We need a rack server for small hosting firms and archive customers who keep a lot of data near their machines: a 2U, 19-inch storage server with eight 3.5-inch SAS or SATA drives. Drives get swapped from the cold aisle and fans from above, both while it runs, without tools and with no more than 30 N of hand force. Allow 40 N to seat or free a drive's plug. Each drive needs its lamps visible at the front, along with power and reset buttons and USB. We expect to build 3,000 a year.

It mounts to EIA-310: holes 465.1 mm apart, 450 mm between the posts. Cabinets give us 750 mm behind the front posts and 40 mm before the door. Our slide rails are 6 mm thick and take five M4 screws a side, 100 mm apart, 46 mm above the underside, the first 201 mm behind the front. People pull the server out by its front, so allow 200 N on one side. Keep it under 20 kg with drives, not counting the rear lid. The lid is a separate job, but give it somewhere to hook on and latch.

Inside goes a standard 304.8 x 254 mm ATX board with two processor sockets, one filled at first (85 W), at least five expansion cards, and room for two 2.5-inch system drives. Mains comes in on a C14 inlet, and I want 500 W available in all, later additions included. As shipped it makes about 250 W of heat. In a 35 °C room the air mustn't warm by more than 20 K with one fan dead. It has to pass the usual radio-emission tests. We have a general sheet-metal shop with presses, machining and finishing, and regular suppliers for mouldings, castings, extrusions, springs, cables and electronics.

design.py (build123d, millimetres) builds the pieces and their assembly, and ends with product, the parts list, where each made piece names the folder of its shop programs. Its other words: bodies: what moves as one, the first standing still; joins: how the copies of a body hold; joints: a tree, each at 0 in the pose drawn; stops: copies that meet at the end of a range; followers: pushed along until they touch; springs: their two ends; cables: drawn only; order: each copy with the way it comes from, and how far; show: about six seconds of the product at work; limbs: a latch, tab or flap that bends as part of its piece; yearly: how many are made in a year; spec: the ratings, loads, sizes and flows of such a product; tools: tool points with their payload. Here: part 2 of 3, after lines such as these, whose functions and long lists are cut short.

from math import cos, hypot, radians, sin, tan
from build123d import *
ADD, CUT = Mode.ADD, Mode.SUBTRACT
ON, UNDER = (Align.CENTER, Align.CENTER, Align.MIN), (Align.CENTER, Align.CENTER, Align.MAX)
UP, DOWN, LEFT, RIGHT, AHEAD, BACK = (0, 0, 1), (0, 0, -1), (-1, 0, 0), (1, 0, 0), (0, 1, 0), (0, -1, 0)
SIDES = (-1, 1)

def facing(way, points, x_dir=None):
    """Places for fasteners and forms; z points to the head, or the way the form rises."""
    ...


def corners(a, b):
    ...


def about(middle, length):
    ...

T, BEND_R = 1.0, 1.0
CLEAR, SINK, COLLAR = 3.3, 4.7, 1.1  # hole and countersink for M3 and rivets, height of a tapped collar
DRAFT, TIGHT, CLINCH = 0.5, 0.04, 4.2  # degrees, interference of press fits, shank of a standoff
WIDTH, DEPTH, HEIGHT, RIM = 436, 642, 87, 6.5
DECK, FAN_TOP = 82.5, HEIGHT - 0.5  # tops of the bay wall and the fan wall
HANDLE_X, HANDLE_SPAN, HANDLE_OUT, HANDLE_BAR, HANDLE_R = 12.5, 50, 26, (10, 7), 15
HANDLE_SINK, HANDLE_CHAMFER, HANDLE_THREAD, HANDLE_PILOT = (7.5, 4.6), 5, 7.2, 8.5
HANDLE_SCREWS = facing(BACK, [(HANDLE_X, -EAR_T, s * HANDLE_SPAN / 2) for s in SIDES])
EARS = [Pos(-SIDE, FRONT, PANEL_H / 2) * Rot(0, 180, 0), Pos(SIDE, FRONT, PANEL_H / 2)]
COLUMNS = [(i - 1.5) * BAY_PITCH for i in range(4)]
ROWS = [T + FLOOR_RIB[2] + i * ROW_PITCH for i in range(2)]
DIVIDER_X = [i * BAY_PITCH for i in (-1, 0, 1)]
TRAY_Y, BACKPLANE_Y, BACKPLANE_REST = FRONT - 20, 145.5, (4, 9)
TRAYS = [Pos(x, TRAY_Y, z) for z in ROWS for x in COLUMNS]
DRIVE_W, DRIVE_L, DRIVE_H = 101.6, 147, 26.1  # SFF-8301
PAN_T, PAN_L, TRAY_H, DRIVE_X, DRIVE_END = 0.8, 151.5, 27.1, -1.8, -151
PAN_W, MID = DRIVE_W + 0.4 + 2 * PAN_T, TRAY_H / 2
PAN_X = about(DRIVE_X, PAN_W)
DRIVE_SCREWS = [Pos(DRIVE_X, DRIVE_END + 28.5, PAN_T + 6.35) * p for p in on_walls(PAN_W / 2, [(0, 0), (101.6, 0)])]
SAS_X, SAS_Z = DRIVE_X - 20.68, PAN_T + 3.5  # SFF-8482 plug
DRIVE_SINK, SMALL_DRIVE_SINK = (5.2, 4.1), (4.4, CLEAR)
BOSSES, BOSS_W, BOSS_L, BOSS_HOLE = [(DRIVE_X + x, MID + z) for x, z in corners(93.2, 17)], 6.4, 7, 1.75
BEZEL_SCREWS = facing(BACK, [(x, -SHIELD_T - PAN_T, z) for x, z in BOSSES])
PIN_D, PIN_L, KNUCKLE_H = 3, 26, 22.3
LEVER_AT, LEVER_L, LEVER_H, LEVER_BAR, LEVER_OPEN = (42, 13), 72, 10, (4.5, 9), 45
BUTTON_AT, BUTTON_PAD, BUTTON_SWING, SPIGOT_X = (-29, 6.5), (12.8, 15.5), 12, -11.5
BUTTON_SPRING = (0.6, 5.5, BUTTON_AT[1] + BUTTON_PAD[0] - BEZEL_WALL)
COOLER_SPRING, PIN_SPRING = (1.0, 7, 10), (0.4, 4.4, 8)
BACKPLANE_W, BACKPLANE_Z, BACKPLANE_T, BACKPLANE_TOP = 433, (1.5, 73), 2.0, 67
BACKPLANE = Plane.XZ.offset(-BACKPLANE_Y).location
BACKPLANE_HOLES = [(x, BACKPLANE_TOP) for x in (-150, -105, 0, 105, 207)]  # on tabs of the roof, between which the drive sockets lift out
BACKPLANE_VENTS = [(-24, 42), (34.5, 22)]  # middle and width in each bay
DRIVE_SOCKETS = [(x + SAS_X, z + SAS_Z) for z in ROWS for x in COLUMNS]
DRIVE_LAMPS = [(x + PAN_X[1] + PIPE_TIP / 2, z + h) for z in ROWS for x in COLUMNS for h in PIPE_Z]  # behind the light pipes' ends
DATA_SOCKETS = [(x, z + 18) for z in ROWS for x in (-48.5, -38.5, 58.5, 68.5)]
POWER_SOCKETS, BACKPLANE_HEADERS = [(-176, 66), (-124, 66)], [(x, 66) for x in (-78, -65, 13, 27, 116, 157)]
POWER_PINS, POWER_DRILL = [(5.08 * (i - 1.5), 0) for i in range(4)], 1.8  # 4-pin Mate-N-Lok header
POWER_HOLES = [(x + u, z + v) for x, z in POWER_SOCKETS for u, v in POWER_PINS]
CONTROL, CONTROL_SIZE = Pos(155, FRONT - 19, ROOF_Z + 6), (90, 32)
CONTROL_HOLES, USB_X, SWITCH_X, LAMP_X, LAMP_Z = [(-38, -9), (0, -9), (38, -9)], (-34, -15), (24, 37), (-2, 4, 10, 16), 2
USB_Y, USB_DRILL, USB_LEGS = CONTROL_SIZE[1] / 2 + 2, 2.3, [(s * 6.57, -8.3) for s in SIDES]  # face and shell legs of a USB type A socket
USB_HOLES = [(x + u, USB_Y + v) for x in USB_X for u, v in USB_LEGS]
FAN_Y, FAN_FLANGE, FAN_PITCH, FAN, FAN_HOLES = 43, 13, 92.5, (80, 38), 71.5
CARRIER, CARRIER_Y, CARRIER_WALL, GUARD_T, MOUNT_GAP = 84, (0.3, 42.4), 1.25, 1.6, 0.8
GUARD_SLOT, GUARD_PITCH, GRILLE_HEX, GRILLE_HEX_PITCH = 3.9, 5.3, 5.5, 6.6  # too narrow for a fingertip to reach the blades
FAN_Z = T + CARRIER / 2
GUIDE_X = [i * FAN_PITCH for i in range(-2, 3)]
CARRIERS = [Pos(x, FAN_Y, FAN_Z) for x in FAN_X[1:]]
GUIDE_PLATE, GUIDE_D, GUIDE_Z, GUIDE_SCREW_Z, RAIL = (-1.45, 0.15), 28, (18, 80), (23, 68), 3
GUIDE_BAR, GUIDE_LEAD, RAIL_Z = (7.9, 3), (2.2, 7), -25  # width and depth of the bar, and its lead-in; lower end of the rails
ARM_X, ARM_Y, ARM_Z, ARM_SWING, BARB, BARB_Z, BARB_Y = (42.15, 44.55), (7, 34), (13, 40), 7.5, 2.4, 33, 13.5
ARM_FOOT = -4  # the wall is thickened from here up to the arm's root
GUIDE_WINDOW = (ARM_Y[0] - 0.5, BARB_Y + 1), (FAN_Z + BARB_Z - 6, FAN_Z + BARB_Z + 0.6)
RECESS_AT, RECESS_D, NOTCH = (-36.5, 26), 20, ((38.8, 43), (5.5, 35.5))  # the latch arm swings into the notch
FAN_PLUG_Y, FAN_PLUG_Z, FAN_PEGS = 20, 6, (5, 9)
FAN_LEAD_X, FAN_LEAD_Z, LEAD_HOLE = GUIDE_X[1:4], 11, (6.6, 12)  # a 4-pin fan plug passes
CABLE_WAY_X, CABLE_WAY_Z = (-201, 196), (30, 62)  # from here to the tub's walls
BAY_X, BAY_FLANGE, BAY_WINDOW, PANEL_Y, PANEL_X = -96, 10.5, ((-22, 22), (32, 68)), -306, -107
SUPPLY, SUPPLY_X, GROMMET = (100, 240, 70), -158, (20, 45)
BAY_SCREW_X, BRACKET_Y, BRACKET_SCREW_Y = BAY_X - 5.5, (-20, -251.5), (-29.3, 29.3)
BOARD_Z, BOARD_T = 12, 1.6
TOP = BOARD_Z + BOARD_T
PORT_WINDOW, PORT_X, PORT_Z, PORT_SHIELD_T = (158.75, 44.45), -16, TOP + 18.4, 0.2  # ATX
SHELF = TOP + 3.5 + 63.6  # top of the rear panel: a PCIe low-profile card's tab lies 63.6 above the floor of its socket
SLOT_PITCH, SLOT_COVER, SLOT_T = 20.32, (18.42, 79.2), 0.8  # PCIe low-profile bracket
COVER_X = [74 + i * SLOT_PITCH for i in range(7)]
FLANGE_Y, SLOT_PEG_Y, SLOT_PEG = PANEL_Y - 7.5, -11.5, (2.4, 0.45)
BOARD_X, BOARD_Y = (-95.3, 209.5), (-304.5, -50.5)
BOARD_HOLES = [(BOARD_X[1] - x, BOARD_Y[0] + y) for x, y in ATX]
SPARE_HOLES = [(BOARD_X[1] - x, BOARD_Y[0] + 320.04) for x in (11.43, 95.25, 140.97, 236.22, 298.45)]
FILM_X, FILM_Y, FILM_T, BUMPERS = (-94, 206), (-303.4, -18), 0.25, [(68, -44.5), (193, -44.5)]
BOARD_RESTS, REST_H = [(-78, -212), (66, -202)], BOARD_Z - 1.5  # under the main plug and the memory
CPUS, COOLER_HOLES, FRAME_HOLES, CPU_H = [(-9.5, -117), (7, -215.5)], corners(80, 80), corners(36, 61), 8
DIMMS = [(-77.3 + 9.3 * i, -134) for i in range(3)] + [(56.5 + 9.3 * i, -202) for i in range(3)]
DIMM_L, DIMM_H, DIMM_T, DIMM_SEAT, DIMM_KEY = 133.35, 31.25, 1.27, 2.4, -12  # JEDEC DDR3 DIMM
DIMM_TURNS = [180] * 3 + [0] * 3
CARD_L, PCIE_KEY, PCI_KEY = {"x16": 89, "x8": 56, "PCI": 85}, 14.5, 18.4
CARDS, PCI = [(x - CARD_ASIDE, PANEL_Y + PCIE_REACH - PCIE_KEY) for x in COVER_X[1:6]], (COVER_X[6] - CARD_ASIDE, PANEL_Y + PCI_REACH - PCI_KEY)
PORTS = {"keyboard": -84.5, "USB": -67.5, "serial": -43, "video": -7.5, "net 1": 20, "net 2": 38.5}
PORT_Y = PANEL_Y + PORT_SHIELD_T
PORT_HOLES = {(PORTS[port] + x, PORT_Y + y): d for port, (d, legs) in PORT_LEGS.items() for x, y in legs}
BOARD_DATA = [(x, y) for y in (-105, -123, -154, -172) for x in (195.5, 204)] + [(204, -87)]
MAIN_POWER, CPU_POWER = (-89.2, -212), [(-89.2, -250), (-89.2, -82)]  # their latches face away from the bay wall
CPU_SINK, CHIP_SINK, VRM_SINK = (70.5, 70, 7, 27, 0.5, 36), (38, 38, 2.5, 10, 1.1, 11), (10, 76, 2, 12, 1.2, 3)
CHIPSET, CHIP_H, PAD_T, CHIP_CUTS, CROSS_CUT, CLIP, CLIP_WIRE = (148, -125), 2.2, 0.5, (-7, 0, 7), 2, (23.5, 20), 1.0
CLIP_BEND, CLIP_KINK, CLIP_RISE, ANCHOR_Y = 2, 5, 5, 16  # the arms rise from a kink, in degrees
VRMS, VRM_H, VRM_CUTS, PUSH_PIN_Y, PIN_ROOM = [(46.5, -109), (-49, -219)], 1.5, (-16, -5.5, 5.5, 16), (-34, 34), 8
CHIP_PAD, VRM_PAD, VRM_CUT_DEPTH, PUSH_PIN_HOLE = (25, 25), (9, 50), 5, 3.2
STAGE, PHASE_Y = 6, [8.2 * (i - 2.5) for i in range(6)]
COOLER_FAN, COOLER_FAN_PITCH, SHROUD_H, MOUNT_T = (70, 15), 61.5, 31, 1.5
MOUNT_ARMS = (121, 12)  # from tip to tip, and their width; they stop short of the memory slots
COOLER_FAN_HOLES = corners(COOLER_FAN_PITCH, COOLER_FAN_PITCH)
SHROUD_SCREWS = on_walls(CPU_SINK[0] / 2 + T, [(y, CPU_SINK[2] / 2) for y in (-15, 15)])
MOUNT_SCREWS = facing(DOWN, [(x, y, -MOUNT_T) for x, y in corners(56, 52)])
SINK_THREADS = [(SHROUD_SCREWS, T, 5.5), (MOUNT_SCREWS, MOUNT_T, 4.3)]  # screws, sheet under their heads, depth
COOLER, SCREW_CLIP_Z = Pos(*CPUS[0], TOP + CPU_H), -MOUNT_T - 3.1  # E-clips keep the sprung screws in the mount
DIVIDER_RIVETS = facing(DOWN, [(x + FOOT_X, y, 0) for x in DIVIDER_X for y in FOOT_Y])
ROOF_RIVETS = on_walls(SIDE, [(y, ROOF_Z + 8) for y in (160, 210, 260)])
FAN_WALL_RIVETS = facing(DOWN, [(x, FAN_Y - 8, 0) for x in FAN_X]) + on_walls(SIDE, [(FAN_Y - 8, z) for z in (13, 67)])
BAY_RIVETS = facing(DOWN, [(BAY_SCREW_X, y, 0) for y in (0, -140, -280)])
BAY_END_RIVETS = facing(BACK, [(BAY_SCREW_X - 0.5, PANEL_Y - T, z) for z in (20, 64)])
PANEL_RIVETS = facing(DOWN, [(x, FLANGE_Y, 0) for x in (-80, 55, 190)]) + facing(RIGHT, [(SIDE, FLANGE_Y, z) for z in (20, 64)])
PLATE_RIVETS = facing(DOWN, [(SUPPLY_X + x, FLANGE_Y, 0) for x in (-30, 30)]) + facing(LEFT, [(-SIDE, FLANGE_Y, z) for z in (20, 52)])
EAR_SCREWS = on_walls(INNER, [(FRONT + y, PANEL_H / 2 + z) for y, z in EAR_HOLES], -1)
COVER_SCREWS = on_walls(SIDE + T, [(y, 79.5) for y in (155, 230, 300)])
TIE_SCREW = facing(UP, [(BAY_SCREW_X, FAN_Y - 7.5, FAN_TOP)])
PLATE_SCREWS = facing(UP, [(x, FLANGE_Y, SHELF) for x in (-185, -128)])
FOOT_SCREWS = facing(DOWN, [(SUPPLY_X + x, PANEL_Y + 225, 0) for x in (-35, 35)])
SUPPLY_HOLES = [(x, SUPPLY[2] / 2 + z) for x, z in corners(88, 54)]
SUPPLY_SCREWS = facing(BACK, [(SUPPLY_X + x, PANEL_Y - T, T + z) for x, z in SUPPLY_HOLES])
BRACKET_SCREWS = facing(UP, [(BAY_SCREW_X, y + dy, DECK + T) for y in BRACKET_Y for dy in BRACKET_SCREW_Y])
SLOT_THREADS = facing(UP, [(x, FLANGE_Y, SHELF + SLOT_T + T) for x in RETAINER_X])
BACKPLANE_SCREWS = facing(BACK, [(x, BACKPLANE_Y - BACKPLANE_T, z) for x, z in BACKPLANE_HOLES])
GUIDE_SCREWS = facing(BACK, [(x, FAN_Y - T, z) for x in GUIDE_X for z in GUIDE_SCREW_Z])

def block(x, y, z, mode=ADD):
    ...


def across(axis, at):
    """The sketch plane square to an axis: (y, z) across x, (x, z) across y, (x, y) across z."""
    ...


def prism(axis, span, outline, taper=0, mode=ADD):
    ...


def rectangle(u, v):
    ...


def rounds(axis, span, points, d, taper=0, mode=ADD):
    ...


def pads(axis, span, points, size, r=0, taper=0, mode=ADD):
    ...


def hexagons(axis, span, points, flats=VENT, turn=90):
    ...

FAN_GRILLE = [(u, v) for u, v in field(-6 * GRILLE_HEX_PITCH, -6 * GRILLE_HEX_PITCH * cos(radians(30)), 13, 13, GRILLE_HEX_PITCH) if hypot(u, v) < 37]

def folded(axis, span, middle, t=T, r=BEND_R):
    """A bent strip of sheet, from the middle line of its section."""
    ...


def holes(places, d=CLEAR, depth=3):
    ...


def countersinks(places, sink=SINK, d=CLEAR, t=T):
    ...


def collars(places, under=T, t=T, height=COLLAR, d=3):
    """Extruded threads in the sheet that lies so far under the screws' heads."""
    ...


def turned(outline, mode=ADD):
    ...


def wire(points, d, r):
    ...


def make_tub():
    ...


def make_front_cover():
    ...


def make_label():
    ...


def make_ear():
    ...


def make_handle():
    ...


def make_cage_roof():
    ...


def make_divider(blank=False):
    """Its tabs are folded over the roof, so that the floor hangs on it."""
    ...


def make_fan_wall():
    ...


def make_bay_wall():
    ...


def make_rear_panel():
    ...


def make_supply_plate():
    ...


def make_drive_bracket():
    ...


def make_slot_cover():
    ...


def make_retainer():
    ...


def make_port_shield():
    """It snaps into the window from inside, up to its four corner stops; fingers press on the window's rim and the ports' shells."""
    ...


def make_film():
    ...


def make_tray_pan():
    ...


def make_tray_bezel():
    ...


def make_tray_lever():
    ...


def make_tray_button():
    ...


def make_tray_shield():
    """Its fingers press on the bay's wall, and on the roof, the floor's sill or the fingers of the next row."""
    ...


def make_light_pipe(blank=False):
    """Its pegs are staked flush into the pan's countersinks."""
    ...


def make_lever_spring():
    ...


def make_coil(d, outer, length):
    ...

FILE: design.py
# Fan module

def make_fan_carrier():
    half, (rim, face) = CARRIER / 2, CARRIER_Y
    guard, (x0, x1), (root, grip) = (face - GUARD_T, face), ARM_X, ARM_Z
    with BuildPart() as carrier:
        pads("y", CARRIER_Y, [(0, 0)], (CARRIER, CARRIER), 1.5, DRAFT)
        with BuildSketch(across("z", half - 0.6)):
            with Locations((RECESS_AT[0] - 10, RECESS_AT[1])):
                SlotCenterToCenter(20, RECESS_D + 4)
            with Locations((half, sum(NOTCH[1]) / 2)):
                RectangleRounded(2 * (half - NOTCH[0][0] + 2), NOTCH[1][1] - NOTCH[1][0] + 4, 2)
            Rectangle(CARRIER - 2.4, 2 * face, mode=Mode.INTERSECT)
        extrude(amount=0.9)  # borders of the recess and notch
        pads("y", (rim, guard[0]), [(0, 0)], (CARRIER - 2 * CARRIER_WALL,) * 2, 0.5, DRAFT, CUT)
        add(carrier_openings(), mode=CUT)
        with BuildSketch(across("y", face)):
            for outer in (38 - i * GUARD_PITCH for i in range(4)):
                Circle(outer)
                Circle(outer - GUARD_SLOT, mode=CUT)
            with PolarLocations(0, 4, 22.5, 180):
                Rectangle(FAN[0], 1.6, mode=CUT)
            with Locations(*corners(FAN_HOLES, FAN_HOLES)):
                Circle(2.15)
        extrude(amount=GUARD_T, mode=CUT)
        for s, top in ((-1, 30), (1, ARM_FOOT - 1)):  # rails, tapered to find their grooves
            prism("x", (s * (half - 0.5), s * (half + 1.65)), [(rim, RAIL_Z), (rim + 0.9, RAIL_Z), (RAIL - 0.3, RAIL_Z + 5), (RAIL - 0.3, top), (rim, top)])
        prism("y", (ARM_Y[0], face), [(half - 1, ARM_FOOT), (x1 - 0.9, ARM_FOOT), (x1 - 0.9, ARM_FOOT + 7), (x1, ARM_FOOT + 9), (x1, root), (half - 1, root)], DRAFT)
        prism("y", ARM_Y, [(x0, root - 2), (x1, root - 2), (x1, grip), (x0 + 0.3, grip)], DRAFT)
        prism("y", (ARM_Y[0], BARB_Y), [(x1 - 0.8, BARB_Z - 7), (x1 + BARB, BARB_Z - 0.7), (x1 + BARB, BARB_Z), (x1 - 0.8, BARB_Z)], DRAFT)
        rounds("y", ARM_Y, [(x1 + 0.5, grip)], 3.6, DRAFT)
        rounds("x", (-half, 2 - half), [(FAN_PLUG_Y, FAN_PLUG_Z + z) for z in FAN_PEGS], 2, mode=CUT)
    return carrier.part


def carrier_openings():
    """The finger recess and the notch in the carrier's top."""
    top = CARRIER / 2 + 1
    with BuildPart() as openings:
        with BuildSketch(across("z", top)):
            with Locations((RECESS_AT[0] - 5, RECESS_AT[1])):
                SlotCenterToCenter(10, RECESS_D)
        extrude(amount=-5)
        prism("z", (top, ARM_Z[0] - 0.3), rectangle(*NOTCH), DRAFT)
    return openings.part


def make_fan_guard():
    """Its split pegs click through the mounting holes at the fan's rear."""
    spots, grip, tip = corners(FAN_HOLES, FAN_HOLES), 4.1, 5.3
    with BuildPart() as guard:
        pads("z", (0, -GUARD_T), [(0, 0)], (FAN[0], FAN[0]), 4, DRAFT)
        hexagons("z", (-GUARD_T, 0), FAN_GRILLE, GRILLE_HEX)
        rounds("z", (0, grip), spots, 4.1, DRAFT)
        rounds("z", (grip, tip), spots, 4.9, 30)
        pads("z", (-GUARD_T, tip), spots, (6, 1.4), mode=CUT)
    return guard.part


def make_fan_guide():
    screws, (width, depth), (lead, length), top = [(0, z) for z in GUIDE_SCREW_Z], GUIDE_BAR, GUIDE_LEAD, GUIDE_Z[1]
    with BuildPart() as guide:
        block(GUIDE_PLATE, (0, RAIL), GUIDE_Z)
        prism("y", (RAIL, GUIDE_D), rectangle(GUIDE_PLATE, GUIDE_Z), DRAFT)
        prism("y", (RAIL, FAN_PLUG_Y - 7), rectangle((GUIDE_PLATE[0], 1.6), GUIDE_Z), DRAFT)  # thicker up to the plug's way
        prism("x", (-2, 2), [(GUIDE_D, GUIDE_Z[1] - 30), (GUIDE_D, GUIDE_Z[1]), (BARB_Y + 4, GUIDE_Z[1])], mode=CUT)
        for s in SIDES:  # the bar's two wings, tapered at the top
            wing = (s * 1.4, s * width / 2)
            prism("x", wing, [(RAIL, GUIDE_Z[0]), (RAIL + depth, GUIDE_Z[0]), (RAIL + depth, top), (RAIL + lead, top), (RAIL, top - length)])
            prism("y", (RAIL, RAIL + depth), [(wing[1], top - length), (wing[1], top), (wing[1] - s * 1.5, top)], mode=CUT)
        rounds("y", (0, RAIL), screws, 4.6)
        rounds("y", (RAIL, BOSS_L), screws, 4.6, DRAFT)
        rounds("y", (0, BOSS_L), screws, BOSS_HOLE, mode=CUT)
        block((-2, 2), *GUIDE_WINDOW, CUT)
        rounds("x", (-2, 2), [(FAN_PLUG_Y, FAN_Z + FAN_PLUG_Z - z) for z in FAN_PEGS], 2, mode=CUT)
    return guide.part


# Heat sinks

def fins(sink):
    width, length, base, height, fin, count = sink
    block(about(0, width), about(0, length), (0, base))
    pads("z", (base, height), [((width - fin) * (i / (count - 1) - 0.5), 0) for i in range(count)], (fin, length))


def make_cooler_sink():  # it sits on a film of heat paste
    with BuildPart() as sink:
        fins(CPU_SINK)
        for places, under, depth in SINK_THREADS:
            holes(places, 3, under + depth)
            holes(places, 2.5, under + depth + 1)
    return sink.part


def make_cooler_mount():  # under the sink
    with BuildPart() as mount:
        with BuildSketch():
            RectangleRounded(66, 66, 3)
            with PolarLocations(0, 2, 45, 180):
                SlotOverall(*MOUNT_ARMS)
            RectangleRounded(40, 43, 2, mode=CUT)
            with Locations(*COOLER_HOLES):
                Circle(2.4, mode=CUT)
        extrude(amount=-MOUNT_T)
        countersinks(MOUNT_SCREWS, t=MOUNT_T)
    return mount.part


def make_cooler_shroud():
    wall, top = (CPU_SINK[0] + T) / 2, SHROUD_H - T / 2
    with BuildPart() as shroud:
        folded("y", about(0, CPU_SINK[1] + 4), [(-wall, 0), (-wall, top), (wall, top), (wall, 0)])
        rounds("z", about(top, T), [(0, 0)], 63, mode=CUT)
        collars(facing(UP, [(x, y, SHROUD_H) for x, y in COOLER_FAN_HOLES]), 0)
        holes(SHROUD_SCREWS)
    return shroud.part


def make_chipset_sink():
    with BuildPart() as sink:
        fins(CHIP_SINK)
        pads("z", CHIP_SINK[2:4], [(0, y) for y in CHIP_CUTS], (CHIP_SINK[0], CROSS_CUT), mode=CUT)
    return sink.part


def make_regulator_sink():
    width, length, base, height = VRM_SINK[:4]
    with BuildPart() as sink:
        fins(VRM_SINK)
        pads("z", (height - VRM_CUT_DEPTH, height), [(0, y) for y in VRM_CUTS], (width, CROSS_CUT), mode=CUT)
        pads("z", (base, height), [(0, s * length / 2) for s in SIDES], (4, 2 * PIN_ROOM), mode=CUT)
        rounds("z", (0, base), [(0, y) for y in PUSH_PIN_Y], PUSH_PIN_HOLE, mode=CUT)
    return sink.part


def make_pad(width, length):
    with BuildPart() as pad:
        pads("z", (0, PAD_T), [(0, 0)], (width, length), 1)
    return pad.part


def clip_rise(y):
    return (y - CLIP_KINK) * tan(radians(CLIP_RISE))


CLIP_ARM = [(CLIP[0], 0, 0), (CLIP[0], CLIP_KINK, 0), (*CLIP, clip_rise(CLIP[1])), (CLIP[0] - 4, CLIP[1], clip_rise(CLIP[1]))]
CLIP_PATH = [(-x, -y, z) for x, y, z in reversed(CLIP_ARM)] + CLIP_ARM


def make_sink_clip():
    with BuildPart() as clip:
        wire(CLIP_PATH, CLIP_WIRE, CLIP_BEND)
    return clip.part


# Circuit boards, bare

def make_main_board():
    with BuildPart() as board:
        block(BOARD_X, BOARD_Y, (0, BOARD_T))
        for d, points in MAIN_BOARD_HOLES.items():
            rounds("z", (0, BOARD_T), points, d, mode=CUT)
        for at, d in PORT_HOLES.items():
            rounds("z", (0, BOARD_T), [at], d, mode=CUT)
    return board.part


MAIN_BOARD_HOLES = {3.4: BOARD_HOLES,
                    5.0: [(x + u, y + v) for x, y in CPUS for u, v in COOLER_HOLES + FRAME_HOLES],
                    PUSH_PIN_HOLE: [(x, y + v) for x, y in VRMS for v in PUSH_PIN_Y]}

def make_backplane():
    with BuildPart() as board:
        block(about(0, BACKPLANE_W), BACKPLANE_Z, (0, BACKPLANE_T))
        for u, width in BACKPLANE_VENTS:
            pads("z", (0, BACKPLANE_T), [(x + u, z + 20) for x in COLUMNS for z in ROWS], (width, 13), 2, mode=CUT)
        rounds("z", (0, BACKPLANE_T), BACKPLANE_HOLES, 3.4, mode=CUT)
        rounds("z", (0, BACKPLANE_T), POWER_HOLES, POWER_DRILL, mode=CUT)
    return board.part


def make_control_board():
    with BuildPart() as board:
        pads("z", (0, BOARD_T), [(0, 0)], CONTROL_SIZE, 1)
        rounds("z", (0, BOARD_T), CONTROL_HOLES, 3.4, mode=CUT)
        rounds("z", (0, BOARD_T), USB_HOLES, USB_DRILL, mode=CUT)
    return board.part


# Bought units

def make_fan_frame(size, depth, spacing, hole, ribbed=False):
    with BuildPart() as frame:
        for span in ((0, 4), (depth - 4, depth)):
            pads("z", span, [(0, 0)], (size, size), 4)
        if ribbed:
            rounds("z", (0, depth), corners(spacing, spacing), 7.5)
        Cylinder(size / 2 - 0.1, depth, align=ON)
        Hole(size / 2 - 1.5)
        Cylinder(0.22 * size, 2, align=ON)
        with PolarLocations(0, 2, 45, 180):
            Box(size - 2, 3, 2, align=ON)
        rounds("z", (0, depth), corners(spacing, spacing), hole, mode=CUT)
        if ribbed:
            rounds("z", (depth - 2, depth), corners(spacing, spacing), 6.2, mode=CUT)
    return frame.part


def make_fan_rotor(size, depth, blades):
    hub, tip = 0.22 * size, size / 2 - 2.2
    with BuildSketch() as section:
        with BuildLine():
            ThreePointArc((hub - 1.5, 0), ((hub + tip) / 2, 0.6), (tip * cos(0.2), tip * sin(0.2)))
            offset(amount=1.2, side=Side.LEFT)
        make_face()
    blade = Pos(0, 0, 3.5) * Solid.extrude_linear_with_rotation(section.face(), (0, 0, 0), (0, 0, depth - 5), 230 / blades)
    with BuildPart() as rotor:
        rounds("z", (2.3, depth - 0.5), [(0, 0)], 2 * hub)
        with PolarLocations(0, blades):
            add(blade)
    return rotor.part


def make_fan_mount():  # its two pull tails are cut off
    flange = GUARD_T + MOUNT_GAP + 4
    with BuildPart() as mount:
        turned([(0, 1.2), (1.4, 1.2), (2.8, 0), (2.15, 0), (2.15, -GUARD_T), (2.8, -GUARD_T), (2.8, -GUARD_T - MOUNT_GAP), (2.15, -GUARD_T - MOUNT_GAP),
                (2.15, -flange), (2.8, -flange), (1.2, -flange - 3), (0, -flange - 3)])
    return mount.part


def snap_pegs(places, grip):
    with BuildPart() as peg:
        turned([(0, 0), (0.95, 0), (0.95, grip), (1.35, grip), (0.85, grip + 1), (0, grip + 1)])
        block((-2, 2), (-0.4, 0.4), (0, grip + 1), CUT)
    with Locations(*places):
        add(peg.part)


def make_fan_plug():
    with BuildPart() as plug:
        pads("z", (0, 11), [(0, 0)], (3.8, 12))
        pads("z", (0, -4), [(0, 0)], (2, 9))
        pads("z", (-4, -5), [(0, 0)], (2, 9), taper=35)
        snap_pegs(facing(RIGHT, [(1.9, 0, z) for z in FAN_PEGS], UP), CARRIER_WALL + 0.15)
    return plug.part


def make_fan_socket():
    with BuildPart() as socket:
        pads("z", (0, -11), [(0, 0)], (3.8, 12))
        pads("z", (0, -5.5), [(0, 0)], (2.2, 9.2), mode=CUT)
        pads("z", (0, -0.8), [(0, 0)], (3.5, 10.5), taper=40, mode=CUT)
        block((-2.4, -1.9), (-3, 3), (-11, -3))
        snap_pegs(facing(LEFT, [(-2.4, 0, -z) for z in FAN_PEGS], UP), 1.45)
    return socket.part


def make_lead_bush():  # it is opened at its slit and shut round the lead
    width, height = LEAD_HOLE
    with BuildPart() as bush:
        pads("z", (0, 1), [(0, 0)], (width + 2, height + 2), 1)
        pads("z", (0, -T), [(0, 0)], LEAD_HOLE)
        pads("z", (-T, -T - 1.2), [(0, 0)], (width + 0.7, height + 0.7), taper=28)
        pads("z", (1, -T - 1.2), [(0, 0)], (width - 2.2, height - 2.2), 2, mode=CUT)
        block(about(0, 0.4), (0, height), (1, -T - 1.2), CUT)
    return bush.part


def make_edge_guard():
    with BuildPart() as guard:
        block((-1.3, 1.3), about(0, 31), (-3, 0.8))
        block(about(0, T), about(0, 31), (-3, 0), CUT)
    return guard.part


def make_drive():
    with BuildPart() as drive:
        pads("z", (PAN_T, PAN_T + DRIVE_H), [(DRIVE_X, DRIVE_END + DRIVE_L / 2)], (DRIVE_W, DRIVE_L), 2)
        pads("y", (DRIVE_END, DRIVE_END + 5.5), [(SAS_X, SAS_Z)], (44.4, 5.4), mode=CUT)
        pads("y", (DRIVE_END, DRIVE_END + 0.7), [(SAS_X, SAS_Z)], (45.8, 6.8), taper=45, mode=CUT)
        pads("y", (DRIVE_END + 5.5, DRIVE_END + 1.5), [(SAS_X, SAS_Z)], (38, 1.2))
        holes(DRIVE_SCREWS, 3.5, 7)
    return drive.part


def make_drive_socket():
    with BuildPart() as socket:
        pads("z", (0, -8.5), [(0, 0)], (44, 5))
        pads("z", (-8.5, -9.7), [(0, 0)], (44, 5), taper=40)
        pads("z", (-9.7, -5.5), [(0, 0)], (38.4, 1.5), mode=CUT)
    return socket.part


def make_supply():
    width, length, height = SUPPLY
    with BuildPart() as supply:
        pads("y", (0, length), [(0, height / 2)], (width, height), 1)
        pads("y", (0, -2), [(-22, 35)], (22, 31), 2)
        prism("y", (-2, 16), [(-30.15, 22.88), (-19, 22.88), (-13.85, 27.5), (-13.85, 42.5), (-19, 47.13), (-30.15, 47.13)], mode=CUT)  # IEC 60320 C14
        pads("y", (16, 4), [(-24, 28), (-24, 42)], (4, 2))
        pads("y", (16, 1), [(-20, 35)], (4, 2))
        pads("y", (-1, 10), [(15, 35 + 5.2 * i) for i in range(-4, 5)], (42, 4), 1.9, mode=CUT)
        rounds("y", (0, 6), SUPPLY_HOLES, 3.5, mode=CUT)
        holes([Pos(-SUPPLY_X, -PANEL_Y, -T) * p for p in FOOT_SCREWS], 3, 6)
        rounds("y", (length, length + 3), [GROMMET], 24)
        for size in ((3, 0.7), (0.7, 3)):
            pads("z", (height, height - 1), [(s * 40, length - 5) for s in SIDES], size, mode=CUT)
        pads("z", (height, height - 1), [(x, length - 5) for x in (-2, 2)], (1.5, 3), mode=CUT)  # tie bridge
        for s in SIDES:
            with Locations((s * 40, length - 5, height)):
                Torus(2.8, 0.3, mode=CUT)
    return supply.part


def make_cpu_socket():
    with BuildPart() as socket:
        pads("z", (0, 4.5), [(0, 0)], (46, 49), 1)
        pads("z", (3.5, 4.5), [(0, 0)], (42.7, 45.2), mode=CUT)
        pads("z", (0, 3.5), [(0, 0)], (21, 19), mode=CUT)
    return socket.part


def make_processor():
    with BuildPart() as chip:
        pads("z", (3.5, 4.7), [(0, 0)], (42.5, 45))
        pads("z", (4.7, CPU_H), [(0, 0)], (32, 35), 2)
    return chip.part


def make_load_frame():
    with BuildPart() as frame:
        pads("z", (0, 1.5), [(0, 0)], (54, 71), 3)
        pads("z", (1.5, 4.7), [(s * 26, 0) for s in SIDES], (2, 62))
        pads("z", (0, 1.5), [(0, 0)], (47, 50), mode=CUT)
        pads("z", (4.7, 5.8), [(0, 0)], (52, 53), 5)
        pads("z", (4.7, 5.8), [(0, 0)], (34, 37), 2, mode=CUT)
        pads("z", (1.5, 5.8), [(0, 30.5)], (13, 9), 2)  # tongue
        pads("z", (1.5, 5.8), [(x, -29) for x in (-4.5, 4.5)], (3.5, 7), 1)  # hinge
        pads("z", (0, 1.5), [(x, -31.5) for x in (-10.5, 10.5)], (6, 3), 1, mode=CUT)
        wire([(-20, 34.5, 2.4), (30, 34.5, 2.4), (30, -28, 2.4), (38, -28, 2.4), (38, -15, 2.4)], 2, 3.5)  # lever
        rounds("z", (0, 1.5), FRAME_HOLES, CLEAR, mode=CUT)
    return frame.part


def make_socket_cap():
    with BuildPart() as cap:
        pads("z", (5.8, 7.3), [(0, 0)], (40, 41), 4)
        pads("z", (4.7, 5.8), [(0, 0)], (34 + TIGHT, 37), 2)
        pads("z", (6.7, 7.3), [(0, s * 16.5) for s in SIDES], (13, 3), mode=CUT)
        pads("z", (7.1, 7.3), [(0, 0)], (25, 25), 1, mode=CUT)
    return cap.part


def make_backplate():
    with BuildPart() as plate:
        pads("z", (-BOARD_T - 2, -BOARD_T), [(0, 0)], (90, 90), 5)
        pads("z", (-BOARD_T - 2, -BOARD_T), [(0, 0)], (24, 28), 2, mode=CUT)
        rounds("z", (-BOARD_T, 0), COOLER_HOLES + FRAME_HOLES, 4.8)
        rounds("z", (-BOARD_T - 2, 0), COOLER_HOLES + FRAME_HOLES, 3, mode=CUT)
    return plate.part


def make_chip(width, length, height):
    with BuildPart() as chip:
        Box(width, length, height, align=ON)
    return chip.part


def make_memory_slot():
    with BuildPart() as slot:
        pads("z", (0, 6.5), [(0, 0)], (7.4, DIMM_L + 6))
        pads("z", (6.5, 12), [(0, s * (DIMM_L / 2 - 3)) for s in SIDES], (7.4, 6))
        pads("z", (DIMM_SEAT, 12), [(0, 0)], (DIMM_T - TIGHT, DIMM_L), mode=CUT)
        pads("z", (5, 6.5), [(0, 0)], (3, DIMM_L - 12), mode=CUT)
        pads("z", (0, DIMM_SEAT + 3.6), [(0, DIMM_KEY)], (7.4, 1.3))
        pads("z", (6.5, 7.5), [(s * 2.6, DIMM_KEY) for s in SIDES], (2.2, 8))
    return slot.part


def make_memory_latch():
    with BuildPart() as latch:
        prism("x", (-3.1, 3.1), [(0, 6.5), (3, 6.5), (3, 12), (6.5, 18), (6.5, 20), (0, 20)])
    return latch.part


def make_memory_module():
    with BuildPart() as module:
        pads("z", (0, DIMM_H), [(0, 0)], (DIMM_T, DIMM_L))
        pads("x", (-1.7, 1.7), [(13 * i, 18) for i in range(-4, 5)], (10, 12))
        pads("z", (0, 3.8), [(0, DIMM_KEY)], (DIMM_T, 1.5), mode=CUT)
    return module.part


def make_card_slot(kind):
    length, (width, height, key) = CARD_L[kind], (9, 15.5, PCI_KEY) if kind == "PCI" else (7.5, 11, PCIE_KEY)
    with BuildPart() as slot:
        block(about(0, width), (0, length), (0, height))
        for y in ((2, key - 0.9), (key + 0.9, length - 2)):
            block((-0.9, 0.9), y, (height - 7.5, height), CUT)
            block((-1.8, 1.8), y, (height - 1, height), CUT)
        if kind == "x16":
            block((1.5, 3.5), (length, length + 18), (2, height))  # card catch
    return slot.part


def make_keyboard_port():
    with BuildPart() as port:
        block((-7, 7), (0, 21), (0, 29))
        rounds("y", (0, 7), [(0, 8), (0, 22)], 10, mode=CUT)
        rounds("y", (0.5, 7), [(0, 8), (0, 22)], 8)
    return port.part


def make_usb_port(levels):
    with BuildPart() as port:
        block((-7.25, 7.25), (0, 17.5 if levels > 1 else 14), (0, 8.5 * levels - 1.5))
        pads("y", (0, 9), [(0, 3.5 + 8.5 * i) for i in range(levels)], (12.5, 5.1), mode=CUT)  # USB type A
        pads("y", (1, 9), [(0, 4.5 + 8.5 * i) for i in range(levels)], (11.1, 1.8))
    return port.part


def make_d_port():
    with BuildPart() as port:
        block((-15.4, 15.4), (0, 5), (0, 12.5))
        block((-10, 10), (5, 12), (0, 11))
        prism("y", (0, -6), [(-8.4, 10.3), (-7.2, 2.3), (7.2, 2.3), (8.4, 10.3)])  # DE shell
        rounds("y", (0, -4.8), [(s * 12.5, 6.3) for s in SIDES], 4.2)
        rounds("y", (0, -4.8), [(s * 12.5, 6.3) for s in SIDES], 2.4, mode=CUT)
    return port.part


def make_network_port():
    with BuildPart() as port:
        block((-8, 8), (0, 22), (0, 13.5))
        block((-5.95, 5.95), (0, 11.2), (5.2, 12), CUT)  # RJ45
        block((-3.15, 3.15), (0, 11.2), (3.6, 5.2), CUT)
        block((-2.03, 2.03), (0, 11.2), (1.6, 3.6), CUT)
        block((-3.15, 3.15), (2.4, 11.2), (1.6, 3.6), CUT)
        pads("z", (13.2, 13.5), [(s * 4, 5) for s in SIDES], (1, 7), mode=CUT)
    return port.part


def make_socket(width, length, height):
    with BuildPart() as socket:
        Box(width, length, height, align=ON)
        pads("z", (2, height), [(0, 0)], (width - 2, length - 2), mode=CUT)
    return socket.part


def make_plug(width, length, height, grip, fit=TIGHT, grooves=(), flutes=()):
    with BuildPart() as plug:
        pads("z", (2, height), [(0, 0)], (width - 2 + fit, length - 2))
        pads("z", (height, height + grip), [(0, 0)], (width, length), 1)
        for z in grooves:
            pads("x", about(0, width), [(s * length / 2, height + z) for s in SIDES], (1, 1), mode=CUT)
        for x in flutes:
            pads("z", (height + grip / 2, height + grip), [(x, s * length / 2) for s in SIDES], (3, 1.6), mode=CUT)
    return plug.part


DATA, DISK_POWER, ATX_POWER, EPS_POWER = (7, 16, 7), (23, 8, 6), (9.6, 52, 13), (9.6, 18, 13)


def make_power_socket(width, length, height):
    with BuildPart() as socket:
        add(make_socket(width, length, height))
        prism("y", (-1.7, 1.7), [(width / 2, height - 4.5), (width / 2 + 1.4, height - 4.5), (width / 2, height - 1)])  # ramp for the latch
    return socket.part


def make_power_plug(width, length, height):
    latch = [(0, 3.5), (1.6, 3.5), (1.6, -4.7), (0.2, -4.7), (1, -6), (2.9, -6), (2.9, 5), (3.7, 9), (2.4, 9), (1.6, 5), (0, 5)]
    with BuildPart() as plug:
        add(make_plug(width, length, height, 9, 0))
        prism("y", (-2, 2), [(width / 2 + x, height + z) for x, z in latch])
    return plug.part


def make_switch():
    with BuildPart() as switch:
        block((-4, 4), (-8, 0), (0, 8))
        rounds("y", (0, -5), [(0, 4)], 3.2, mode=CUT)
    return switch.part


def make_switch_button():
    with BuildPart() as button:
        rounds("y", (-3, 1.5), [(0, 4)], 3)
        rounds("y", (1.5, 7), [(0, 4)], 6)
    return button.part


def make_panel_lamp():
    with BuildPart() as lamp:
        block((-2.2, 2.2), (-6, 0), (0, 4.4))
        rounds("y", (0, 3.8), [(0, LAMP_Z)], 3)
        fillet(lamp.edges().filter_by(GeomType.CIRCLE).sort_by(Axis.Y)[-1], 1.2)
    return lamp.part


def make_anchor():
    eye = CHIP_H + PAD_T + CHIP_SINK[2] + CLIP_WIRE + clip_rise(ANCHOR_Y + 1)
    with BuildPart() as anchor:
        block((-2.5, 2.5), (-1, 1), (0, eye + 0.8))
        block((-CLIP_WIRE / 2, 2.5), (-1, 1), (2, eye), CUT)
        pads("z", (0, 1), [(0, 0)], (7, 5))
    return anchor.part


def make_cable_tie():
    with BuildPart() as tie:
        pads("x", (-1.8, 1.8), [(0, 0)], (14, 14), 5)
        pads("x", (-1.8, 1.8), [(0, 0)], (12, 12), 4, mode=CUT)
        pads("z", (6.5, 10), [(0, 0)], (5, 5), 1)
    return tie.part


def make_bumper(height):
    with BuildPart() as bumper:
        Cylinder(5, height, align=UNDER)
    return bumper.part


def make_push_pin():
    head, barb = VRM_SINK[2] + PIN_SPRING[2], -PAD_T - VRM_H - BOARD_T
    with BuildPart() as pin:
        turned([(0, head + 2.5), (2, head + 2.5), (3, head + 1.5), (3, head), (1.5, head), (1.5, barb), (2.1, barb), (0.8, barb - 3), (0, barb - 3)])
    return pin.part


# Fasteners

def recess(z, size):
    for arm in ((size, size / 4), (size / 4, size)):
        pads("z", (z, z - size / 3), [(0, 0)], arm, mode=CUT)


def make_pan_screw(d, length, head, height):
    with BuildPart() as screw:
        Cylinder(head / 2, height, align=ON)
        fillet(screw.edges().sort_by(Axis.Z)[-1], height / 2)
        Cylinder(d / 2, length, align=UNDER)
        recess(height, head / 2)
    return screw.part


def make_flat_screw(d, length, head):
    with BuildPart() as screw:
        turned([(0, 0), (head / 2, 0), (d / 2, (d - head) / 2), (d / 2, -length), (0, -length)])
        recess(0, 0.8 * d)
    return screw.part


def make_shoulder_screw():
    head, seat = COOLER_SPRING[2], -CPU_H
    with BuildPart() as screw:
        turned([(0, head + 2.5), (3.2, head + 2.5), (4, head + 1.5), (4, head), (2.25, head), (2.25, seat), (1.5, seat), (1.5, seat - 3.5), (0, seat - 3.5)])
        turned(rectangle((1.6, 2.5), (SCREW_CLIP_Z, SCREW_CLIP_Z + 0.65)), CUT)
        recess(head + 2.5, 4)
    return screw.part


def make_e_clip():
    with BuildPart() as clip:
        turned(rectangle((1.6, 3.5), (0, 0.6)))
        prism("z", (0, 0.6), [(0, -1.3), (4, -1.5), (4, 1.5), (0, 1.3)], mode=CUT)
    return clip.part


def make_flush_rivet():  # its tail is set into a second countersink
    with BuildPart() as rivet:
        turned([(0, 0), (SINK / 2, 0), (1.6, 1.6 - SINK / 2), (1.6, SINK / 2 - 1.6 - 2 * T), (SINK / 2, -2 * T), (0, -2 * T)])
    return rivet.part


def make_hinge_pin():
    with BuildPart() as pin:
        Cylinder(PIN_D / 2, PIN_L)
        rounds("z", (PIN_L / 2 - 1.5, PIN_L / 2), [(0, 0)], PIN_D + 0.08)
    return pin.part


def make_rivet():
    with BuildPart() as rivet:
        turned([(0, 0), (SINK / 2, 0), (1.6, 1.6 - SINK / 2), (1.6, -2 * T), (2.4, -2 * T), (2, -2 * T - 0.8), (0, -2 * T - 0.8)])
    return rivet.part


def placed(places, pattern):
    return [place * spot for place in places for spot in pattern]


def on_board(points, lift=0):
    return [Pos(x, y, TOP + lift) for x, y in points]


LEVERS, BUTTONS = (placed(TRAYS, [Pos(*at, MID)]) for at in (LEVER_AT, BUTTON_AT))
FAN_SEAT = facing(AHEAD, [(0, CARRIER_Y[1] - GUARD_T - MOUNT_GAP - FAN[1], 0)], RIGHT)
FAN_PLUGS = placed(CARRIERS, [Pos(-CARRIER / 2 - 1.8, FAN_PLUG_Y, FAN_PLUG_Z)])
SOCKETS, CHIP, REGULATORS = on_board(CPUS), on_board([CHIPSET])[0], on_board(VRMS)
MEMORY_SLOTS = [at * Rot(0, 0, turn) for at, turn in zip(on_board(DIMMS), DIMM_TURNS)]
PUSH_PINS = placed(on_board(VRMS, VRM_H + PAD_T), [Pos(0, y) for y in PUSH_PIN_Y])
DATA_PORTS, HOST_PORTS = [BACKPLANE * Pos(x, z, BACKPLANE_T) for x, z in DATA_SOCKETS], on_board(BOARD_DATA)
POWER_PORTS = [BACKPLANE * Pos(x, z, BACKPLANE_T) for x, z in POWER_SOCKETS]
SWITCHES = [CONTROL * Pos(x, CONTROL_SIZE[1] / 2 - 2, BOARD_T) for x in SWITCH_X]
RIVETS = {"Divider rivet": DIVIDER_RIVETS, "Roof rivet": ROOF_RIVETS, "Fan wall rivet": FAN_WALL_RIVETS, "Rear rivet": BAY_RIVETS + BAY_END_RIVETS + PANEL_RIVETS + PLATE_RIVETS}
SPARE_DATA = facing(BACK, [(-162.5, -206, T + SUPPLY[2] + DATA[0] / 2)], UP)[0] * Rot(180, 0, 0)
EDGE_GUARDS = [*[facing((s, 0, 0), [(x, FAN_Y - T / 2, sum(CABLE_WAY_Z) / 2)], AHEAD)[0] for s, x in zip(SIDES, CABLE_WAY_X)], Pos(BAY_X - T / 2, 0, BAY_WINDOW[1][0])]
TIES = [(-57, 104, 33), (40, 105, 33)]
SPARE_POWER = Pos(-124, -163, T + SUPPLY[2] + DISK_POWER[1] / 2) * Rot(0, 0, -10) * Rot(-90, 0, 0)

if __name__ == "__main__":
    rivet, flat, pan, tapping = make_rivet(), make_flat_screw(3, 4, SINK), make_pan_screw(3, 5, 5.6, 2.4), make_pan_screw(2.2, 6.5, 4.2, 1.8)
    pin, data_plug, power_plug = make_hinge_pin(), make_plug(*DATA, 10, grooves=(3, 5, 7)), make_plug(*DISK_POWER, 8)

    def copies(piece, places):
        return [place * piece for place in places]

    assembly = Compound(children=[
        make_tub(),  # Tub-1
        make_front_cover(),  # Front cover-1
        Pos(0, 230.5, HEIGHT + T) * make_label(),  # Label-1
        *copies(make_ear(), EARS),  # Ear
        *copies(make_handle(), placed(EARS, [Pos(HANDLE_X, 0)])),  # Handle
        make_cage_roof(),  # Cage roof-1
        *copies(make_divider(), [Pos(x, 0) for x in DIVIDER_X]),  # Divider
        make_fan_wall(),  # Fan wall-1
        make_bay_wall(),  # Bay wall-1
        make_rear_panel(),  # Rear panel-1
        make_supply_plate(),  # Supply plate-1
        *copies(make_drive_bracket(), [Pos(BAY_SCREW_X, y, DECK) for y in BRACKET_Y]),  # Drive bracket
        *copies(make_slot_cover(), [Pos(x, PANEL_Y, SHELF) for x in COVER_X]),  # Slot cover
        Pos(0, FLANGE_Y, SHELF + SLOT_T) * make_retainer(),  # Retainer-1
        Pos(PORT_X, PANEL_Y, PORT_Z) * make_port_shield(),  # Port shield-1
        Pos(0, 0, T) * make_film(),  # Film-1
        *copies(make_bumper(3), facing(DOWN, [(x, y, T + FILM_T) for x, y in BUMPERS])),  # Bumper
        *copies(make_bumper(REST_H), facing(DOWN, [(x, y, T + FILM_T) for x, y in BOARD_RESTS])),  # Board rest
        Pos(SUPPLY_X, PANEL_Y, T) * make_supply(),  # Power supply-1
        *copies(make_tray_pan(), TRAYS),  # Tray pan
        *copies(make_tray_bezel(), TRAYS),  # Tray bezel
        *copies(make_tray_shield(), TRAYS),  # Tray shield
        *copies(make_light_pipe(), placed(TRAYS, [Pos(PAN_X[1], 0)])),  # Light pipe
        *copies(make_tray_lever(), LEVERS),  # Tray lever
        *copies(make_tray_button(), BUTTONS),  # Tray button
        *copies(pin, LEVERS),  # Lever pin
        *copies(pin, BUTTONS),  # Button pin
        *copies(make_lever_spring(), LEVERS),  # Lever spring
        *copies(make_coil(*BUTTON_SPRING), placed(BUTTONS, facing(BACK, [(SPIGOT_X, BUTTON_PAD[0], 0)]))),  # Button spring
        *copies(tapping, placed(TRAYS, BEZEL_SCREWS)),  # Bezel screw
        *copies(make_drive(), TRAYS),  # Drive
        *copies(make_flat_screw(3.5, 4.5, DRIVE_SINK[0]), placed(TRAYS, DRIVE_SCREWS)),  # Drive screw
        BACKPLANE * make_backplane(),  # Backplane-1
        *copies(make_drive_socket(), [BACKPLANE * Pos(x, z) for x, z in DRIVE_SOCKETS]),  # Drive socket
        *copies(make_chip(3.2, 1.6, 0.8), facing(AHEAD, [(x, BACKPLANE_Y, z) for x, z in DRIVE_LAMPS], RIGHT)),  # Drive lamp
        *copies(make_socket(*DATA), DATA_PORTS),  # Data socket
        *copies(data_plug, DATA_PORTS),  # Data plug
        *copies(make_socket(*DATA), HOST_PORTS),  # Host data socket
        *copies(data_plug, HOST_PORTS),  # Host data plug
        *copies(make_socket(*DISK_POWER), POWER_PORTS),  # Disk power socket
        *copies(power_plug, POWER_PORTS),  # Disk power plug
        SPARE_DATA * data_plug,  # Spare data plug-1
        SPARE_POWER * make_plug(*DISK_POWER, 15, flutes=(-7.5, -2.5, 2.5, 7.5)),  # Spare power plug-1
        *copies(make_cable_tie(), [Pos(*at) for at in TIES]),  # Cable tie
        CONTROL * make_control_board(),  # Control board-1
        *copies(make_usb_port(1), [CONTROL * Pos(x, USB_Y, BOARD_T) * Rot(0, 0, 180) for x in USB_X]),  # Front USB port
        *copies(make_panel_lamp(), [CONTROL * Pos(x, CONTROL_SIZE[1] / 2 - 1, BOARD_T) for x in LAMP_X]),  # Panel lamp
        *copies(make_switch(), SWITCHES),  # Switch
        *copies(make_switch_button(), SWITCHES),  # Switch button
        *copies(make_fan_guide(), [Pos(x, FAN_Y) for x in GUIDE_X]),  # Fan guide
        *copies(make_fan_carrier(), CARRIERS),  # Fan carrier
        *copies(make_fan_frame(*FAN, FAN_HOLES, 4.3), placed(CARRIERS, FAN_SEAT)),  # Fan
        *copies(make_fan_rotor(*FAN, 5), placed(CARRIERS, FAN_SEAT)),  # Fan rotor
        *copies(make_fan_mount(), placed(CARRIERS, facing(AHEAD, [(x, CARRIER_Y[1], z) for x, z in corners(FAN_HOLES, FAN_HOLES)]))),  # Fan mount
        *copies(make_fan_guard(), placed(CARRIERS, FAN_SEAT)),  # Fan guard
        *copies(make_fan_plug(), FAN_PLUGS),  # Fan plug
        *copies(make_fan_socket(), FAN_PLUGS),  # Fan socket
        *copies(make_lead_bush(), facing(BACK, [(x, FAN_Y - T, FAN_LEAD_Z) for x in FAN_LEAD_X], RIGHT)),  # Lead bush
        *copies(make_edge_guard(), EDGE_GUARDS),  # Edge guard
        Pos(0, 0, BOARD_Z) * make_main_board(),  # Main board-1
        *copies(make_cpu_socket(), SOCKETS),  # Processor socket
        *copies(make_load_frame(), SOCKETS),  # Load frame
        *copies(make_backplate(), SOCKETS),  # Backplate
        SOCKETS[0] * make_processor(),  # Processor-1
        SOCKETS[1] * make_socket_cap(),  # Socket cap-1
        COOLER * make_cooler_sink(),  # Cooler sink-1
        COOLER * make_cooler_mount(),  # Cooler mount-1
        COOLER * make_cooler_shroud(),  # Cooler shroud-1
        COOLER * Pos(0, 0, SHROUD_H) * make_fan_frame(*COOLER_FAN, COOLER_FAN_PITCH, 3.4, True),  # Cooler fan-1
        COOLER * Pos(0, 0, SHROUD_H) * make_fan_rotor(*COOLER_FAN, 9),  # Cooler rotor-1
        *copies(make_coil(*COOLER_SPRING), [COOLER * Pos(*at) for at in COOLER_HOLES]),  # Cooler spring
        *copies(make_shoulder_screw(), [COOLER * Pos(*at) for at in COOLER_HOLES]),  # Cooler screw
        *copies(make_e_clip(), [COOLER * Pos(*at, SCREW_CLIP_Z) for at in COOLER_HOLES]),  # Screw clip
        CHIP * make_chip(27, 27, CHIP_H),  # Chipset-1
        CHIP * Pos(0, 0, CHIP_H) * make_pad(*CHIP_PAD),  # Chipset thermal pad-1
        CHIP * Pos(0, 0, CHIP_H + PAD_T) * make_chipset_sink(),  # Chipset sink-1
        CHIP * Pos(0, 0, CHIP_H + PAD_T + CHIP_SINK[2] + CLIP_WIRE / 2) * make_sink_clip(),  # Sink clip-1
        *copies(make_anchor(), [CHIP * Rot(0, 0, a) * Pos(CLIP[0], ANCHOR_Y) for a in (0, 180)]),  # Clip anchor
        *copies(make_chip(STAGE, STAGE, VRM_H), placed(REGULATORS, [Pos(0, y) for y in PHASE_Y])),  # Power stage
        *copies(make_pad(*VRM_PAD), on_board(VRMS, VRM_H)),  # Regulator thermal pad
        *copies(make_regulator_sink(), on_board(VRMS, VRM_H + PAD_T)),  # Regulator sink
        *copies(make_push_pin(), PUSH_PINS),  # Push pin
        *copies(make_coil(*PIN_SPRING), placed(PUSH_PINS, [Pos(0, 0, VRM_SINK[2])])),  # Pin spring
        *copies(make_memory_slot(), MEMORY_SLOTS),  # Memory slot
        *copies(make_memory_latch(), placed(on_board(DIMMS), [Rot(0, 0, a) * Pos(0, DIMM_L / 2) for a in (0, 180)])),  # Memory latch
        MEMORY_SLOTS[2] * Pos(0, 0, DIMM_SEAT) * make_memory_module(),  # Memory module-1
        Pos(*CARDS[0], TOP) * make_card_slot("x16"),  # Long card slot-1
        *copies(make_card_slot("x8"), on_board(CARDS[1:])),  # Card slot
        Pos(*PCI, TOP) * make_card_slot("PCI"),  # PCI slot-1
        Pos(PORTS["keyboard"], PORT_Y, TOP) * make_keyboard_port(),  # Keyboard port-1
        Pos(PORTS["USB"], PORT_Y, TOP) * make_usb_port(2),  # USB port-1
        Pos(PORTS["serial"], PORT_Y, TOP) * make_d_port(),  # Serial port-1
        Pos(PORTS["video"], PORT_Y, TOP) * make_d_port(),  # Video port-1
        *copies(make_network_port(), on_board([(PORTS[n], PORT_Y) for n in ("net 1", "net 2")])),  # Network port
        Pos(*MAIN_POWER, TOP) * make_power_socket(*ATX_POWER),  # Main power socket-1
        Pos(*MAIN_POWER, TOP) * make_power_plug(*ATX_POWER),  # Main power plug-1
        *copies(make_power_socket(*EPS_POWER), on_board(CPU_POWER)),  # Processor power socket
        *copies(make_power_plug(*EPS_POWER), on_board(CPU_POWER)),  # Processor power plug
        *copies(make_coil(0.6, CLINCH, BOARD_Z), [Pos(*at) for at in BOARD_HOLES + SPARE_HOLES]),  # Standoff
        *copies(make_coil(0.6, CLINCH, 6), [CONTROL * Pos(*at, -6) for at in CONTROL_HOLES]),  # Control standoff
        *copies(make_flush_rivet(), RIVETS["Divider rivet"]),  # Divider rivet
        *copies(rivet, RIVETS["Roof rivet"]),  # Roof rivet
        *copies(rivet, RIVETS["Fan wall rivet"]),  # Fan wall rivet
        *copies(rivet, RIVETS["Rear rivet"]),  # Rear rivet
        *copies(flat, EAR_SCREWS),  # Ear screw
        *copies(make_flat_screw(4, 8, HANDLE_SINK[0]), placed(EARS, HANDLE_SCREWS)),  # Handle screw
        *copies(flat, COVER_SCREWS),  # Cover screw
        *copies(flat, TIE_SCREW + PLATE_SCREWS),  # Deck screw
        *copies(flat, FOOT_SCREWS),  # Foot screw
        *copies(make_pan_screw(3.5, 4.8, 6.8, 2.5), SUPPLY_SCREWS),  # Supply screw
        *copies(pan, BRACKET_SCREWS),  # Bracket screw
        *copies(pan, SLOT_THREADS[:5:2]),  # Retainer screw
        *copies(pan, BACKPLANE_SCREWS),  # Backplane screw
        *copies(pan, [CONTROL * Pos(*at, BOARD_T) for at in CONTROL_HOLES]),  # Control screw
        *copies(pan, on_board(BOARD_HOLES)),  # Board screw
        *copies(pan, placed(SOCKETS, [Pos(*at, 1.5) for at in FRAME_HOLES])),  # Frame screw
        *copies(pan, placed([COOLER], SHROUD_SCREWS)),  # Shroud screw
        *copies(make_flat_screw(3, 5, SINK), placed([COOLER], MOUNT_SCREWS)),  # Mount screw
        *copies(make_pan_screw(3, 16, 5.6, 2.4), [COOLER * Pos(*at, SHROUD_H + COOLER_FAN[1] - 2) for at in COOLER_FAN_HOLES]),  # Fan screw
        *copies(tapping, GUIDE_SCREWS),  # Guide screw
    ])


def names(piece, count, first=1):
    return [f"{piece}-{i}" for i in range(first, first + count)]


def put(copies, way=UP, travel=100):
    return {"put": copies, "from": way, "travel": travel}


def led(copy, *moves):
    return {"put": [copy], "path": moves}


def driven(piece, places, first=1, travel=12):
    """Steps for fasteners, one for each way that their heads face."""
    ways = {}
    for name, place in zip(names(piece, len(places), first), places):
        ways.setdefault(tuple(round(v) for v in place.z_axis.direction), []).append(name)
    return [put(copies, way, travel) for way, copies in ways.items()]


def made(material, finish, *pieces, **more):
    return {p: {"folder": p.lower().replace(" ", "_"), "material": material, "finish": finish, **more} for p in pieces}


def bought(name, finish, material, grams, *pieces, **more):
    return {p: {"bought": name, "finish": finish, "material": material, "grams": grams, **more} for p in pieces}


def thread(male, d, pitch, start, end):
    return {"male": male, "d": d, "pitch": pitch, "from": tuple(start), "to": tuple(end)}


def screws(name, d, pitch, start, end, *pieces):
    return {p: {"bought": name, "finish": "zinc steel", "material": "bolt steel 23MnB4", "threads": [thread(True, d, pitch, (0, 0, -start), (0, 0, -end))]} for p in pieces}


def tapped(places, d, pitch, start, end):
    return [thread(False, d, pitch, (p * Pos(0, 0, -start)).position, (p * Pos(0, 0, -end)).position) for p in places]


BLUE, BLACK, CREAM, UNC6 = "#8aa9dd plastic", "#1b1c1e plastic", "#e4dcc0 plastic", 0.794
PIECES = {
    **made("galvanised steel DX51D", "zinc steel", "Tub", "Front cover", "Ear", "Cage roof", "Fan wall", "Bay wall", "Rear panel",
           "Supply plate", "Drive bracket", "Slot cover", "Retainer", "Tray pan"),
    **made("galvanised steel DX51D", "zinc steel", "Divider", set=True),
    **made("stainless steel 304", "stainless steel", "Cooler shroud"),
    **made("stainless steel 430", "stainless steel", "Cooler mount"),
    **made("stainless spring steel 301", "stainless steel", "Tray shield", "Port shield", "Lever spring", "Sink clip", flexible=True),
    **made("stainless steel 304", "stainless steel", "Button spring", "Cooler spring", "Pin spring"),
    **made("aluminium 6063-T6", "aluminium", "Handle", "Chipset sink", "Regulator sink"),
    **made("copper", "copper", "Cooler sink"),
    **made("PC-ABS V0", BLUE, "Fan carrier", "Fan guard", "Tray button"),
    **made("PA6-GF30 V0", BLUE, "Fan guide"),
    **made("PC-ABS V0", BLACK, "Tray bezel"),
    **made("PA6-GF30", BLACK, "Tray lever"),
    **made("PC", "clear", "Light pipe", set=True),
    **made("PC V0", "#33363a plastic", "Film"),
    **made("PET", "#e9e9ec plastic", "Label"),
    **made("silicone", "grey rubber", "Chipset thermal pad", "Regulator thermal pad"),
    **made("FR4", "#1f6b4f plastic", "Main board", "Backplane", "Control board"),

    **bought("power supply 2U 100 x 70 x 240, 600 W, 100 to 240 V, with fuse, fan and earthed case", "zinc steel", "steel DC01", 1500, "Power supply",
             threads=tapped(facing(BACK, [(x, 0, z) for x, z in SUPPLY_HOLES]), 3.5, UNC6, 0, 6) + tapped([Pos(-SUPPLY_X, -PANEL_Y, -T) * p for p in FOOT_SCREWS], 3, 0.5, T, 6)),
    **bought("hard drive 3.5 in 8 W", "aluminium", "aluminium A380", 650, "Drive", threads=tapped(DRIVE_SCREWS, 3.5, UNC6, 1, 7)),
